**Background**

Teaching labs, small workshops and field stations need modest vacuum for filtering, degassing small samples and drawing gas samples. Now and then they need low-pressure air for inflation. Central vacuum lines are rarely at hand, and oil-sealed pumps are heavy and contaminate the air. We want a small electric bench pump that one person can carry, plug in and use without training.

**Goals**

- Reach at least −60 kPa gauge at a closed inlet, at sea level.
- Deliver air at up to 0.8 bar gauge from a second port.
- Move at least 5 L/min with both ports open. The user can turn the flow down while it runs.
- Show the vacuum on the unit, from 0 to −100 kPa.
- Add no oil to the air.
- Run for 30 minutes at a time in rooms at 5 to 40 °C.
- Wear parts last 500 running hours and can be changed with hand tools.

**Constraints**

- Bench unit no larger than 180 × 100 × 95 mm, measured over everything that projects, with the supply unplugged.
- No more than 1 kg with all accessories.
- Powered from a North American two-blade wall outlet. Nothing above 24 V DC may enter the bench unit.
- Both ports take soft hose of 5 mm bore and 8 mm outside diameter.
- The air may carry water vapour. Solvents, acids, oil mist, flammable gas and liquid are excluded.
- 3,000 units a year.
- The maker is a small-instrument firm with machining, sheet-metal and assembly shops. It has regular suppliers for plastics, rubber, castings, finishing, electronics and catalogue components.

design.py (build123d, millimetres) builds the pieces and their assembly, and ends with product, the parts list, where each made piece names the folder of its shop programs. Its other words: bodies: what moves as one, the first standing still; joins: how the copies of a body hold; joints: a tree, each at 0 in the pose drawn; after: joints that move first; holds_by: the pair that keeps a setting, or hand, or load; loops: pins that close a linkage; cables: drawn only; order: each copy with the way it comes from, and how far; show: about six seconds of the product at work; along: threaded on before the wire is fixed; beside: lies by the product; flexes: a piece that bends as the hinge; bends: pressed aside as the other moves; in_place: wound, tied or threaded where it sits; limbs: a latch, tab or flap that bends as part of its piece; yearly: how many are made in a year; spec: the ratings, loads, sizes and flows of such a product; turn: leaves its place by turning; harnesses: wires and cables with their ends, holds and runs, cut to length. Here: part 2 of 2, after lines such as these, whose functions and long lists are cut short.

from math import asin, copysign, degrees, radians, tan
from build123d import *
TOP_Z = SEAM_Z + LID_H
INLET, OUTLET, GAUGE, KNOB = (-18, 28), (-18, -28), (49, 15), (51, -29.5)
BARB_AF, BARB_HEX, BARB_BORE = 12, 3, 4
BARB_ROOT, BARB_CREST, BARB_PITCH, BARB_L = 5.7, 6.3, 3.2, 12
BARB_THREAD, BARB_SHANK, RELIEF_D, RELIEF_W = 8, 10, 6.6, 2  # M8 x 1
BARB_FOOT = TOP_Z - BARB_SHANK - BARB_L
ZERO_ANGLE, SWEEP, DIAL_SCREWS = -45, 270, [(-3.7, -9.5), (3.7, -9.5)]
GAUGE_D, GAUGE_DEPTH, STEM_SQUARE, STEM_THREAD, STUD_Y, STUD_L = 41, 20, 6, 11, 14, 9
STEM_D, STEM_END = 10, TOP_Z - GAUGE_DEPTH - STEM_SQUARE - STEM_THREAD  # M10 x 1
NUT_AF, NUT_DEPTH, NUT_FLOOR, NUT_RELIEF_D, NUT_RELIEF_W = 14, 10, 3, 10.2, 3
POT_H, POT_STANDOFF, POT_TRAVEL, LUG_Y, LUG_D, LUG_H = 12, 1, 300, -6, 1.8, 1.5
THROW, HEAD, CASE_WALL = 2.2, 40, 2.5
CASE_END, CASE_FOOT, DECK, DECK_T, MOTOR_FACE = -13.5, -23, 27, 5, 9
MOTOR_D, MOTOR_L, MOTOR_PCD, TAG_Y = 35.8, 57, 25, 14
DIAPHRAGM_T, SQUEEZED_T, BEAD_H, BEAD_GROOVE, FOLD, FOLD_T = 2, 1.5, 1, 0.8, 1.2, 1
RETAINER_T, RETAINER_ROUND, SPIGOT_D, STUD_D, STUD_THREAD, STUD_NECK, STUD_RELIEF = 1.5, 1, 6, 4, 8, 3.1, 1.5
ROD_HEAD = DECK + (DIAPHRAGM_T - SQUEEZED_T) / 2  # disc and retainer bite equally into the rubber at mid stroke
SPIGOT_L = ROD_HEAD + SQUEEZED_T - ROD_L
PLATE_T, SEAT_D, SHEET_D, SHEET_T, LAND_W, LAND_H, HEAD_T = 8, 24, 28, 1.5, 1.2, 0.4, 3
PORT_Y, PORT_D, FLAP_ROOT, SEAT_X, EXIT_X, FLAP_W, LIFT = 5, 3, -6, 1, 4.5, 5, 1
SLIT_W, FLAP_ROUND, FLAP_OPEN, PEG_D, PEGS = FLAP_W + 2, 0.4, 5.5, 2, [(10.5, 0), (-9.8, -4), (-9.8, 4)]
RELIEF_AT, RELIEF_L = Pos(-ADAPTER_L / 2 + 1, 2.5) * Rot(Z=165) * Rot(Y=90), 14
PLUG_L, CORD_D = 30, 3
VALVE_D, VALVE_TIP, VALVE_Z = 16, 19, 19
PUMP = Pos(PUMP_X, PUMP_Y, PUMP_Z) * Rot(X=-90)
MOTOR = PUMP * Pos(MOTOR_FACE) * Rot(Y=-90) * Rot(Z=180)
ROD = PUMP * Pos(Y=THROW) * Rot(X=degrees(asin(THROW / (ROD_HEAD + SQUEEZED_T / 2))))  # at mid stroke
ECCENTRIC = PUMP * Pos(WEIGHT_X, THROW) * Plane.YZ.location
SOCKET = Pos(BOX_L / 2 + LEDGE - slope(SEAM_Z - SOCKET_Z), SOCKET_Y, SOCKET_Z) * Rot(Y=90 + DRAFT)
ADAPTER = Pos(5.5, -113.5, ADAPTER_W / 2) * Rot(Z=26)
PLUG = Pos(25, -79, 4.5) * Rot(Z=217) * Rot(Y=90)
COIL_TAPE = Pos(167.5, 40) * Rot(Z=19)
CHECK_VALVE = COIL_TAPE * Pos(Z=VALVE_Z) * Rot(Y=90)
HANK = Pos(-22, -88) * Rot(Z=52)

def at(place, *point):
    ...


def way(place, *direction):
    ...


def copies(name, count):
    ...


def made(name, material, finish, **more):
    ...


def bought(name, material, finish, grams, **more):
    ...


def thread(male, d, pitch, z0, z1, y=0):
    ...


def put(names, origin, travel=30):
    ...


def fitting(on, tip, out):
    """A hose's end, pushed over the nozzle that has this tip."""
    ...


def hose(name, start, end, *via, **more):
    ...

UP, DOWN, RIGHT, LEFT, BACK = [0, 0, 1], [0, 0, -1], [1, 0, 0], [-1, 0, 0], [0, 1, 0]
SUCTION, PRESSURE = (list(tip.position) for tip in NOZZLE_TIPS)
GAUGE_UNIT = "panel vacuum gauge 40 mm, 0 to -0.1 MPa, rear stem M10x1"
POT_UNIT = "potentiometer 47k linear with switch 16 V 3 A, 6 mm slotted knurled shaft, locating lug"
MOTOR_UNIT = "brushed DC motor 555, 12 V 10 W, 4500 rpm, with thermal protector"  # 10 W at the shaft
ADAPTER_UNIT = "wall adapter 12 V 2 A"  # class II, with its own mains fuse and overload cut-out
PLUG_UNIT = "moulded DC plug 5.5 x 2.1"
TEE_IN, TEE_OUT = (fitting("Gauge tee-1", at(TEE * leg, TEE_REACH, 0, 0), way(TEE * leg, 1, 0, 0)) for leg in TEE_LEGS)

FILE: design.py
VALVE_NEAR, VALVE_FAR = (fitting("Check valve-1", at(CHECK_VALVE, 0, 0, VALVE_TIP * i), way(CHECK_VALVE, 0, 0, i)) for i in (-1, 1))
UPPER_COIL = [364, [205, 100, 20], [170, 133, 20], [119, 121, 17], [97, 72, 11], [131, 32, 6], "tape", 248, [204, 78, 12], [190, 128, 12], [125, 145, 12]]
LOWER_COIL = [352, [120, 44, 14], [100, 98, 5], [127, 142, 4], [170, 147, 4], [199, 108, 4], "tape", 164, [130, 41, 4], [96, 105, 4]]
OUTER_TURN, INNER_TURN = ({"tape": {"by": "Coil tape-1", "at": at(COIL_TAPE, 0, y, 6.8), "along": way(COIL_TAPE, 1, 0, 0)}} for y in (-3.6, 3.6))
# The hanked cord, 1 m long, passes ten times through its tie
TIED = {f"tie{k}": {"by": "Cord tie-1", "at": at(HANK, 0, y, z), "along": way(HANK, 1, 0, 0)} for k, (y, z) in enumerate(
    [(0, 8.6), (-3.1, 8.6), (3.1, 8.6), (-1.6, 5.8), (4.7, 5.8), (-4.7, 5.8), (1.6, 5.8), (0, 3), (3.1, 3), (-3.1, 3)], 1)}
CORD = [at(HANK, *p) if isinstance(p, tuple) else p for p in [
    "adapter", 66, (-49, -2, 20), (-40, 3, 18), "tie1", 96, (30, 6, 16), (43, -1, 18), (30, -9, 16),
    "tie2", 90, (-30, -9, 14), (-39, -2, 13), (-30, 4, 10), "tie3", 108, (35, 11, 12), (47, 0, 13), (35, -9, 11),
    "tie4", 94, (-31, -10, 11), (-41, -3, 9), (-31, 3, 7), "tie5", 120, (37, 14, 7), (51, 0, 7), (37, -14, 7),
    "tie6", 94, (-31, -11, 7), (-42, -4, 5), (-31, 3, 4), "tie7", 108, (35, 7, 6), (46, 0, 5), (35, -7, 3),
    "tie8", 94, (-31, -11, 2), (-42, -4, 2), (-31, 3, 2), "tie9", 120, (37, 13, 2), (51, 0, 2), (37, -13, 2),
    "tie10", 66, (-24, -11, 2), (-20, -19, 2), "plug"]]

product = {
    "name": "Benchtop diaphragm vacuum pump with gauge",
    "yearly": 3000,
    "pieces": {
        **made("Base", "ABS", "#e2e3e0 plastic"),
        **made("Lid", "ABS", "#e2e3e0 plastic"),
        **made("Barb", "brass C360", "nickel", threads=[thread(True, BARB_THREAD, 1, -RELIEF_W, -BARB_SHANK)]),
        **made("Dust cap", "TPE", "#10288c plastic"),
        **made("Knob", "aluminium 6061-T6", "aluminium"),
        **made("Knob core", "acetal (POM)", "black plastic"),
        **made("Gauge clamp", "steel DC01", "zinc steel"),
        **made("Gauge tee", "PP", "white plastic"),
        **made("Gauge connector", "brass C360", "brass", threads=[thread(False, STEM_D, 1, NUT_DEPTH, NUT_RELIEF_W)]),
        **made("Speed board", "FR4", "green plastic"),
        **made("Crankcase", "PA6-GF30", "black plastic"),
        **made("Crank cover", "PA6", "black plastic"),
        **made("Eccentric", "brass C360", "brass"),
        **made("Rod", "PA6-GF30", "#d8d2bc plastic", set=True),
        **made("Support disc", "PA6-GF30", "#d8d2bc plastic"),
        **made("Diaphragm", "rubber EPDM", "black rubber"),
        **made("Retainer", "aluminium 6061-T6", "aluminium", threads=[thread(True, STUD_D, 0.7, -SPIGOT_L - STUD_RELIEF, -SPIGOT_L - STUD_THREAD)]),
        **made("Valve plate", "PA6-GF30", "black plastic"),
        **made("Valve sheet", "rubber EPDM", "black rubber"),
        **made("Head cover", "PA6-GF30", "black plastic"),
        "Gauge case": bought(GAUGE_UNIT, "stainless steel 304", "chrome", 40,
                             threads=[thread(True, 3, 0.5, -GAUGE_DEPTH, -GAUGE_DEPTH - STUD_L, y) for y in (-STUD_Y, STUD_Y)]),
        "Gauge stem": bought(GAUGE_UNIT, "brass C360", "brass", 12, threads=[thread(True, 10, 1, -STEM_SQUARE, -STEM_SQUARE - STEM_THREAD)]),
        "Gauge dial": bought(GAUGE_UNIT, "aluminium 5052-H32", "white paint", 1.5),
        "Gauge pointer": bought(GAUGE_UNIT, "aluminium 5052-H32", "black paint", 0.1),
        "Gauge window": bought(GAUGE_UNIT, "PC", "clear", 1.5),
        "Potentiometer": bought(POT_UNIT, "zinc", "zinc", 5, threads=[thread(True, 7, 0.75, 0, 6)]),
        "Potentiometer shaft": bought(POT_UNIT, "aluminium 6061-T6", "aluminium", 1),
        "Bush washer": bought("washer 7.2 x 12 x 0.5", "steel DC01", "zinc steel", 0.3),
        "Bush nut": bought("panel nut M7x0.75", "brass C360", "nickel", 0.8, threads=[thread(False, 7, 0.75, 0, 2)]),
        "Motor": bought(MOTOR_UNIT, "steel DC01", "zinc steel", 210, threads=[thread(False, 3, 0.5, 0, -5, i * MOTOR_PCD / 2) for i in (-1, 1)]),
        "Motor shaft": bought(MOTOR_UNIT, "hardened shaft steel", "steel", 2.2),
        "Adapter": bought(ADAPTER_UNIT, "PC-ABS V0", "black plastic", 80),
        "Adapter blade": bought(ADAPTER_UNIT, "brass C260", "nickel", 1.2),
        "DC plug": bought(PLUG_UNIT, "PVC", "black plastic", 3),
        "Plug barrel": bought(PLUG_UNIT, "brass C260", "nickel", 1),
        "Cord tie": bought("twist tie", "PVC", "black plastic", 0.1),
        "Check valve": bought("in-line check valve for 5 mm hose", "PP", "#9ae070 plastic", 2),
        "Coil tape": bought("clear adhesive tape 14 mm", "PP", "clear", 0.4, flexible=True),
        "Lid gasket": bought("EPDM foam sealing cord 1.4 x 2", "foam", "black rubber", 0.6),
        "Grommet": bought("rubber grommet 4 x 6 x 9", "rubber NR", "black rubber", 0.3),
        "Grommet sleeve": bought("spacer 3.1 x 4 x 5.5", "brass C360", "brass", 0.2),
        "Hose tie": bought("cable tie 2.5 mm", "PA6", "white plastic", 0.1),
        "Bearing inner ring": {"bought": "BEARING 6800"},
        "Bearing outer ring": {"bought": "BEARING 6800"},
        "DC socket": {"bought": "JACK 5.5x2.1"},
        "Foot": bought("self-adhesive rubber pad 20 x 4", "rubber NR", "black rubber", 1.5),
        "Insert": {"bought": "INSERT M3x5"},
        "Pump insert": {"bought": "INSERT M3x5"},
        "Head insert": {"bought": "INSERT M3x4"},
        "Rod insert": {"bought": "INSERT M4x8"},
        "O-ring": {"bought": "ORING 4x1.5", "material": "rubber EPDM"},
        "Lid screw": {"bought": "ISO7045 M3x10", "finish": "stainless steel"},
        "Motor screw": {"bought": "ISO7380 M3x6"},
        "Set screw": {"bought": "ISO4026 M3x6"},
        "Head screw": {"bought": "ISO7045 M3x16"},  # with a nylon locking patch
        "Pump screw": {"bought": "ISO7045 M3x12"},  # with a nylon locking patch
        "Pump washer": bought("large washer 3.2 x 9 x 0.8", "steel DC01", "zinc steel", 0.35),
        "Barb washer": {"bought": "ISO7089 M8"},
        "Panel nut": {"bought": "ISO4035 M8x1"},
        "Clamp nut": {"bought": "ISO10511 M3"},
    },
    "bodies": {
        "frame": ["Base-1"],
        "crank": ["Motor shaft-1", "Eccentric-1", "Set screw-1", "Bearing inner ring-1"],
        "rod": ["Rod-1", "Bearing outer ring-1", "Rod insert-1", "Support disc-1", "Retainer-1"],
        "knob": ["Knob-1", "Knob core-1", "Potentiometer shaft-1"],
        "pointer": ["Gauge pointer-1"],
    },
    "joins": [
        *[[name, "Base-1", "press"] for name in copies("Insert", 4) + copies("Pump insert", 4)],  # all inserts are knurled and heat-set
        *[[name, "Base-1", "glue"] for name in copies("Foot", 4)],
        *[[name, "Lid-1", "rests"] for name in copies("Dust cap", 2)],
        *[[name, "Crankcase-1", "press"] for name in copies("Head insert", 4)],
        ["Rod insert-1", "Rod-1", "press"],
        ["Bearing outer ring-1", "Rod-1", "press"],
        ["Rod-1", "Bearing outer ring-1", "stake"],
        ["Bearing inner ring-1", "Eccentric-1", "press"],
        # Threadlocker
        *[[name, "Motor-1", "glue"] for name in copies("Motor screw", 2)],
        ["Set screw-1", "Eccentric-1", "glue"],
        ["Retainer-1", "Rod insert-1", "glue"],
        ["Crank cover-1", "Crankcase-1", "snap"],
        ["Gauge tee-1", "Gauge connector-1", "press"],
        ["Coil tape-1", "Check valve-1", "tie"],  # wound on, and held by its own adhesive
        ["Potentiometer-1", "Speed board-1", "solder"],
        ["Knob core-1", "Knob-1", "press"],
        ["Knob core-1", "Potentiometer shaft-1", "press"],
    ],
    "joints": [
        {"name": "motor", "type": "hinge", "on": "frame", "moves": "crank", "at": at(PUMP, MOTOR_FACE, 0, 0), "axis": RIGHT},
        # The rod's head has no slide or pin: the diaphragm alone guides it, and the eccentric sets its range
        {"name": "stroke", "type": "turn-slide", "on": "frame", "moves": "rod", "at": at(ROD, 0, 0, ROD_HEAD + SQUEEZED_T / 2), "axis": BACK, "about": RIGHT,
         "range": {"slide": [-THROW, THROW + 0.1], "turn": [-9.1, 0]}, "flexes": "Diaphragm-1"},
        {"name": "speed", "type": "hinge", "on": "frame", "moves": "knob", "at": [*KNOB, TOP_Z], "axis": DOWN, "range": [0, POT_TRAVEL],
         "holds_by": ["Potentiometer-1", "Potentiometer shaft-1"]},
        {"name": "pointer", "type": "hinge", "on": "frame", "moves": "pointer", "at": [*GAUGE, TOP_Z], "axis": UP, "range": [0, SWEEP], "holds_by": "load"},
    ],
    "loops": [{"between": ["rod", "crank"], "at": at(ROD, 0, 0, 0), "axis": RIGHT}],
    "bends": [["Diaphragm-1", "Retainer-1"], ["Diaphragm-1", "Support disc-1"]],
    "limbs": [{"name": name, "of": "Valve sheet-1", "box": [[FLAP_ROOT, i * PORT_Y - 2.6, -1], [SEAT_X + 2.6, i * PORT_Y + 2.6, 2]],
               "at": at(PUMP, FLAP_ROOT, i * PORT_Y, DECK + PLATE_T + SHEET_T / 2), "axis": [0, 0, i], "range": [0, FLAP_OPEN]} for name, i in (("inlet flap", -1), ("outlet flap", 1))],
    "beside": ["Adapter-1", *copies("Adapter blade", 2), "DC plug-1", "Plug barrel-1", "Cord tie-1", "Check valve-1", "Coil tape-1"],
    "order": [
        {"put": ["Base-1"]},
        put(copies("Insert", 4) + copies("Pump insert", 4), UP, 45),
        put(copies("Foot", 4), DOWN),
        put("DC socket-1", way(SOCKET, 0, 0, 1)),
        put("Panel nut-3", way(SOCKET, 0, 0, -1), 12),
        {"group": "pump", "steps": [
            {"put": ["Crankcase-1"]},
            put(copies("Head insert", 4), BACK),
            put(["Motor-1", "Motor shaft-1"], RIGHT, 55),
            put(copies("Motor screw", 2), LEFT, 45),
            {"group": "crank", "steps": [
                {"put": ["Rod-1"]},
                put("Rod insert-1", way(ROD, 0, 0, 1)),
                put(["Bearing outer ring-1", "Bearing inner ring-1"], RIGHT),
                put("Eccentric-1", LEFT)]},
            put("@crank", LEFT, 35),
            put("Set screw-1", way(ECCENTRIC, 0, 1, 0)),
            put("Support disc-1", BACK),
            put("Diaphragm-1", BACK),
            put("Retainer-1", way(ROD, 0, 0, 1)),
            put("Valve plate-1", BACK),
            put("Valve sheet-1", BACK),
            put("Head cover-1", BACK),
            put(copies("Head screw", 4), BACK),
            put("Crank cover-1", LEFT),
            {"put": ["Hose tie-1"], "in_place": "tied"},
            put(["Grommet-1", "Grommet-2"], LEFT, 12),
            put(["Grommet-3", "Grommet-4"], RIGHT, 55),
            put(copies("Grommet sleeve", 4), DOWN)]},
        put("@pump", UP, 60),
        put(copies("Pump washer", 4), UP, 50),
        put(copies("Pump screw", 4), UP, 50),
        {"group": "lid", "steps": [
            {"put": ["Lid-1"]},
            put("Lid gasket-1", DOWN),
            put(copies("Barb", 2), UP),
            put(copies("Barb washer", 2), DOWN),
            put(copies("Panel nut", 2), DOWN),
            put(["Gauge case-1", "Gauge stem-1", "Gauge dial-1", "Gauge pointer-1", "Gauge window-1"], UP, 45),
            put("Gauge clamp-1", DOWN, 40),
            put(copies("Clamp nut", 2), DOWN),
            {"group": "connector", "steps": [{"put": ["Gauge connector-1"]}, put("O-ring-1", UP), put("O-ring-2", DOWN)]},
            put("@connector", DOWN),
            put("Gauge tee-1", DOWN),
            {"group": "control", "steps": [{"put": ["Speed board-1"]}, put(["Potentiometer-1", "Potentiometer shaft-1"], UP)]},
            put("@control", DOWN, 80),
            put("Bush washer-1", UP),
            put("Bush nut-1", UP),
            {"group": "knob", "steps": [{"put": ["Knob-1"]}, put("Knob core-1", DOWN)]},
            put("@knob", UP),
            {"put": ["Hose tie-2"], "in_place": "tied"}]},  # drawn tight on the hose while the lid is held over the base
        put("@lid", UP, 60),
        put(copies("Lid screw", 4), UP, 35),
        put(copies("Dust cap", 2), UP),
        put(["DC plug-1", "Plug barrel-1"], UP),
        put(["Adapter-1", *copies("Adapter blade", 2)], UP),
        {"put": ["Cord tie-1"], "in_place": "tied"},
        put("Check valve-1", UP),
        {"put": ["Coil tape-1"], "in_place": "wound"},
    ],
    "harnesses": [
        # Leads and hoses between base and lid are long enough to lay the lid on its face behind the box
        {"name": "Supply leads",
         "ends": {"socket": {"on": "DC socket-1", "by": "solder", "at": at(SOCKET, 0, 0, -13), "out": LEFT, "row": BACK, "pitch": 4},
                  "board": {"board": "Speed board-1", "ref": "J1"}},
         "holds": {"dab": {"by": "glue", "on": "Base-1", "at": [74, 6, 36], "along": BACK}},
         "runs": [["socket", 36, [60, -6, 35], "dab", 145, [68, 24, 38], [62, 10, 38], [54, -4, 26], [52, -20, 14], [60, -24, 24], "board"]], "after": "Pump screw-4",
         "wires": [["VIN", "socket.1", "board.1", "AWG22 red", 1], ["GND", "socket.2", "board.2", "AWG22 black", 1]]},
        {"name": "Motor leads",
         "ends": {"board": {"board": "Speed board-1", "ref": "J2"},
                  **{tag: {"on": "Motor-1", "by": "solder", "at": at(MOTOR, i * TAG_Y, 0, -MOTOR_L - 5), "out": RIGHT} for tag, i in (("plus", 1), ("minus", -1))}},
         "holds": {"can": {"by": "tape", "on": "Motor-1", "at": at(PUMP, MOTOR_L, -MOTOR_D / 2 - 1.7, 0), "along": LEFT}},
         "runs": [["plus", 45, [32, -14, 46], "can"], ["minus", 45, [31, 0, 42], "can"],
                  ["can", 150, [-6, -12, 57], [2, -28, 50], [24, -31, 38], [38, -24, 24], "board"]], "after": "Pump screw-4",
         "wires": [["+12V", "board.1", "plus.1", "AWG22 red", 1], ["MOTOR", "board.2", "minus.1", "AWG22 black", 1]]},
        hose("Inlet hose", fitting("Barb-1", [*INLET, BARB_FOOT], DOWN), TEE_IN, 87, after="Gauge tee-1"),
        hose("Suction hose", fitting("Head cover-1", SUCTION, RIGHT), TEE_OUT,
             240, [45, 36, 28], [70, 2, 21], [50, -36, 20], [27, -16, 14], after="Crank cover-1"),
        # The two hose ties squeeze this hose behind its barbs, and it carries them
        hose("Pressure hose", fitting("Head cover-1", PRESSURE, RIGHT), fitting("Barb-2", [*OUTLET, BARB_FOOT], DOWN),
             255, [38, 36, 14], [69, 2, 12], [38, -32, 12], [5, -31, 17], after="Crank cover-1"),
        hose("Upper hose", VALVE_FAR, {"by": "open", "at": [91, 85, 10], "out": [0.1, 1, 0]}, *UPPER_COIL, holds=OUTER_TURN),
        hose("Lower hose", VALVE_NEAR, {"by": "open", "at": [93.5, 140, 4], "out": [0.1, -1, 0]}, *LOWER_COIL, holds=INNER_TURN),
        {"name": "Adapter cord",  # comes with the adapter, its plug moulded on
         "ends": {"adapter": {"on": "Adapter-1", "by": "mould", "at": at(ADAPTER * RELIEF_AT, 0, 0, RELIEF_L), "out": way(ADAPTER * RELIEF_AT, 0, 0, 1)},
                  "plug": {"on": "DC plug-1", "by": "mould", "at": at(PLUG, 0, 0, PLUG_L), "out": way(PLUG, 0, 0, 1)}},
         "holds": TIED, "runs": [CORD],
         "cables": [{"kind": "2x0.35 black flex cable", "d": CORD_D, "from": "adapter", "to": "plug",
                     "cores": [["VIN", "1", "1", "red", 1], ["GND", "2", "2", "black", 1]]}]},
    ],
    "show": [
        {"move": {"speed": 90, "motor": 90}, "seconds": 0.8},
        {"move": {"motor": 180, "inlet flap": FLAP_OPEN, "pointer": 15}, "seconds": 0.4, "steady": True},
        {"move": {"motor": 270, "inlet flap": 0, "pointer": 30}, "seconds": 0.4, "steady": True},
        {"move": {"motor": 360, "outlet flap": FLAP_OPEN}, "seconds": 0.3, "steady": True},
        {"move": {"motor": 450, "outlet flap": 0}, "seconds": 0.3, "steady": True},
        {"move": {"speed": POT_TRAVEL, "motor": 3240, "pointer": 190}, "seconds": 2, "steady": True},
        {"move": {"speed": 0, "motor": 3600}, "seconds": 1},
        {"move": {"pointer": 0}, "seconds": 0.8},
    ],
    # 1.66 cm3 a turn at 4500 rpm sweep 7.5 L/min; a compression ratio of 4.2 gives, after losses, about 300 mbar absolute.
    # It draws about 9 W on vacuum and 12 W at 1 bar, in runs of 30 minutes; the vented box has no IP rating.
    # Against a blocked outlet the dead volume ends the delivery near 2 bar, so there is no relief valve
    "spec": {
        "volts": 12, "watts": 12, "rpm": 4500, "mbar": 300, "bar": 1, "range_c": [5, 40], "grams": 835, "meets": ["air", "water vapour"],
        "vacuum": ["Barb-1", "Gauge tee-1", "Gauge connector-1", "Gauge stem-1", "Head cover-1", "Valve plate-1"],
        "wetted": [*copies("Barb", 2), "Gauge tee-1", "Gauge connector-1", "Gauge stem-1", "Head cover-1", "Valve sheet-1", "Valve plate-1",
                   "Diaphragm-1", "Retainer-1", *copies("O-ring", 2)],
        "mates": [[name, "hose barb 6", [*port, TOP_Z + BARB_HEX + BARB_L], UP] for name, port in zip(copies("Barb", 2), (INLET, OUTLET))],
        # In work the flaps open in turn, half a revolution apart
        "flows": [{"of": "air", "bar": 1, "in": [*INLET, TOP_Z + BARB_L], "out": [*OUTLET, TOP_Z + BARB_L],
                   "open": {"inlet flap": FLAP_OPEN, "outlet flap": FLAP_OPEN}, "shut": {"inlet flap": 0, "outlet flap": 0}}],
    },
}
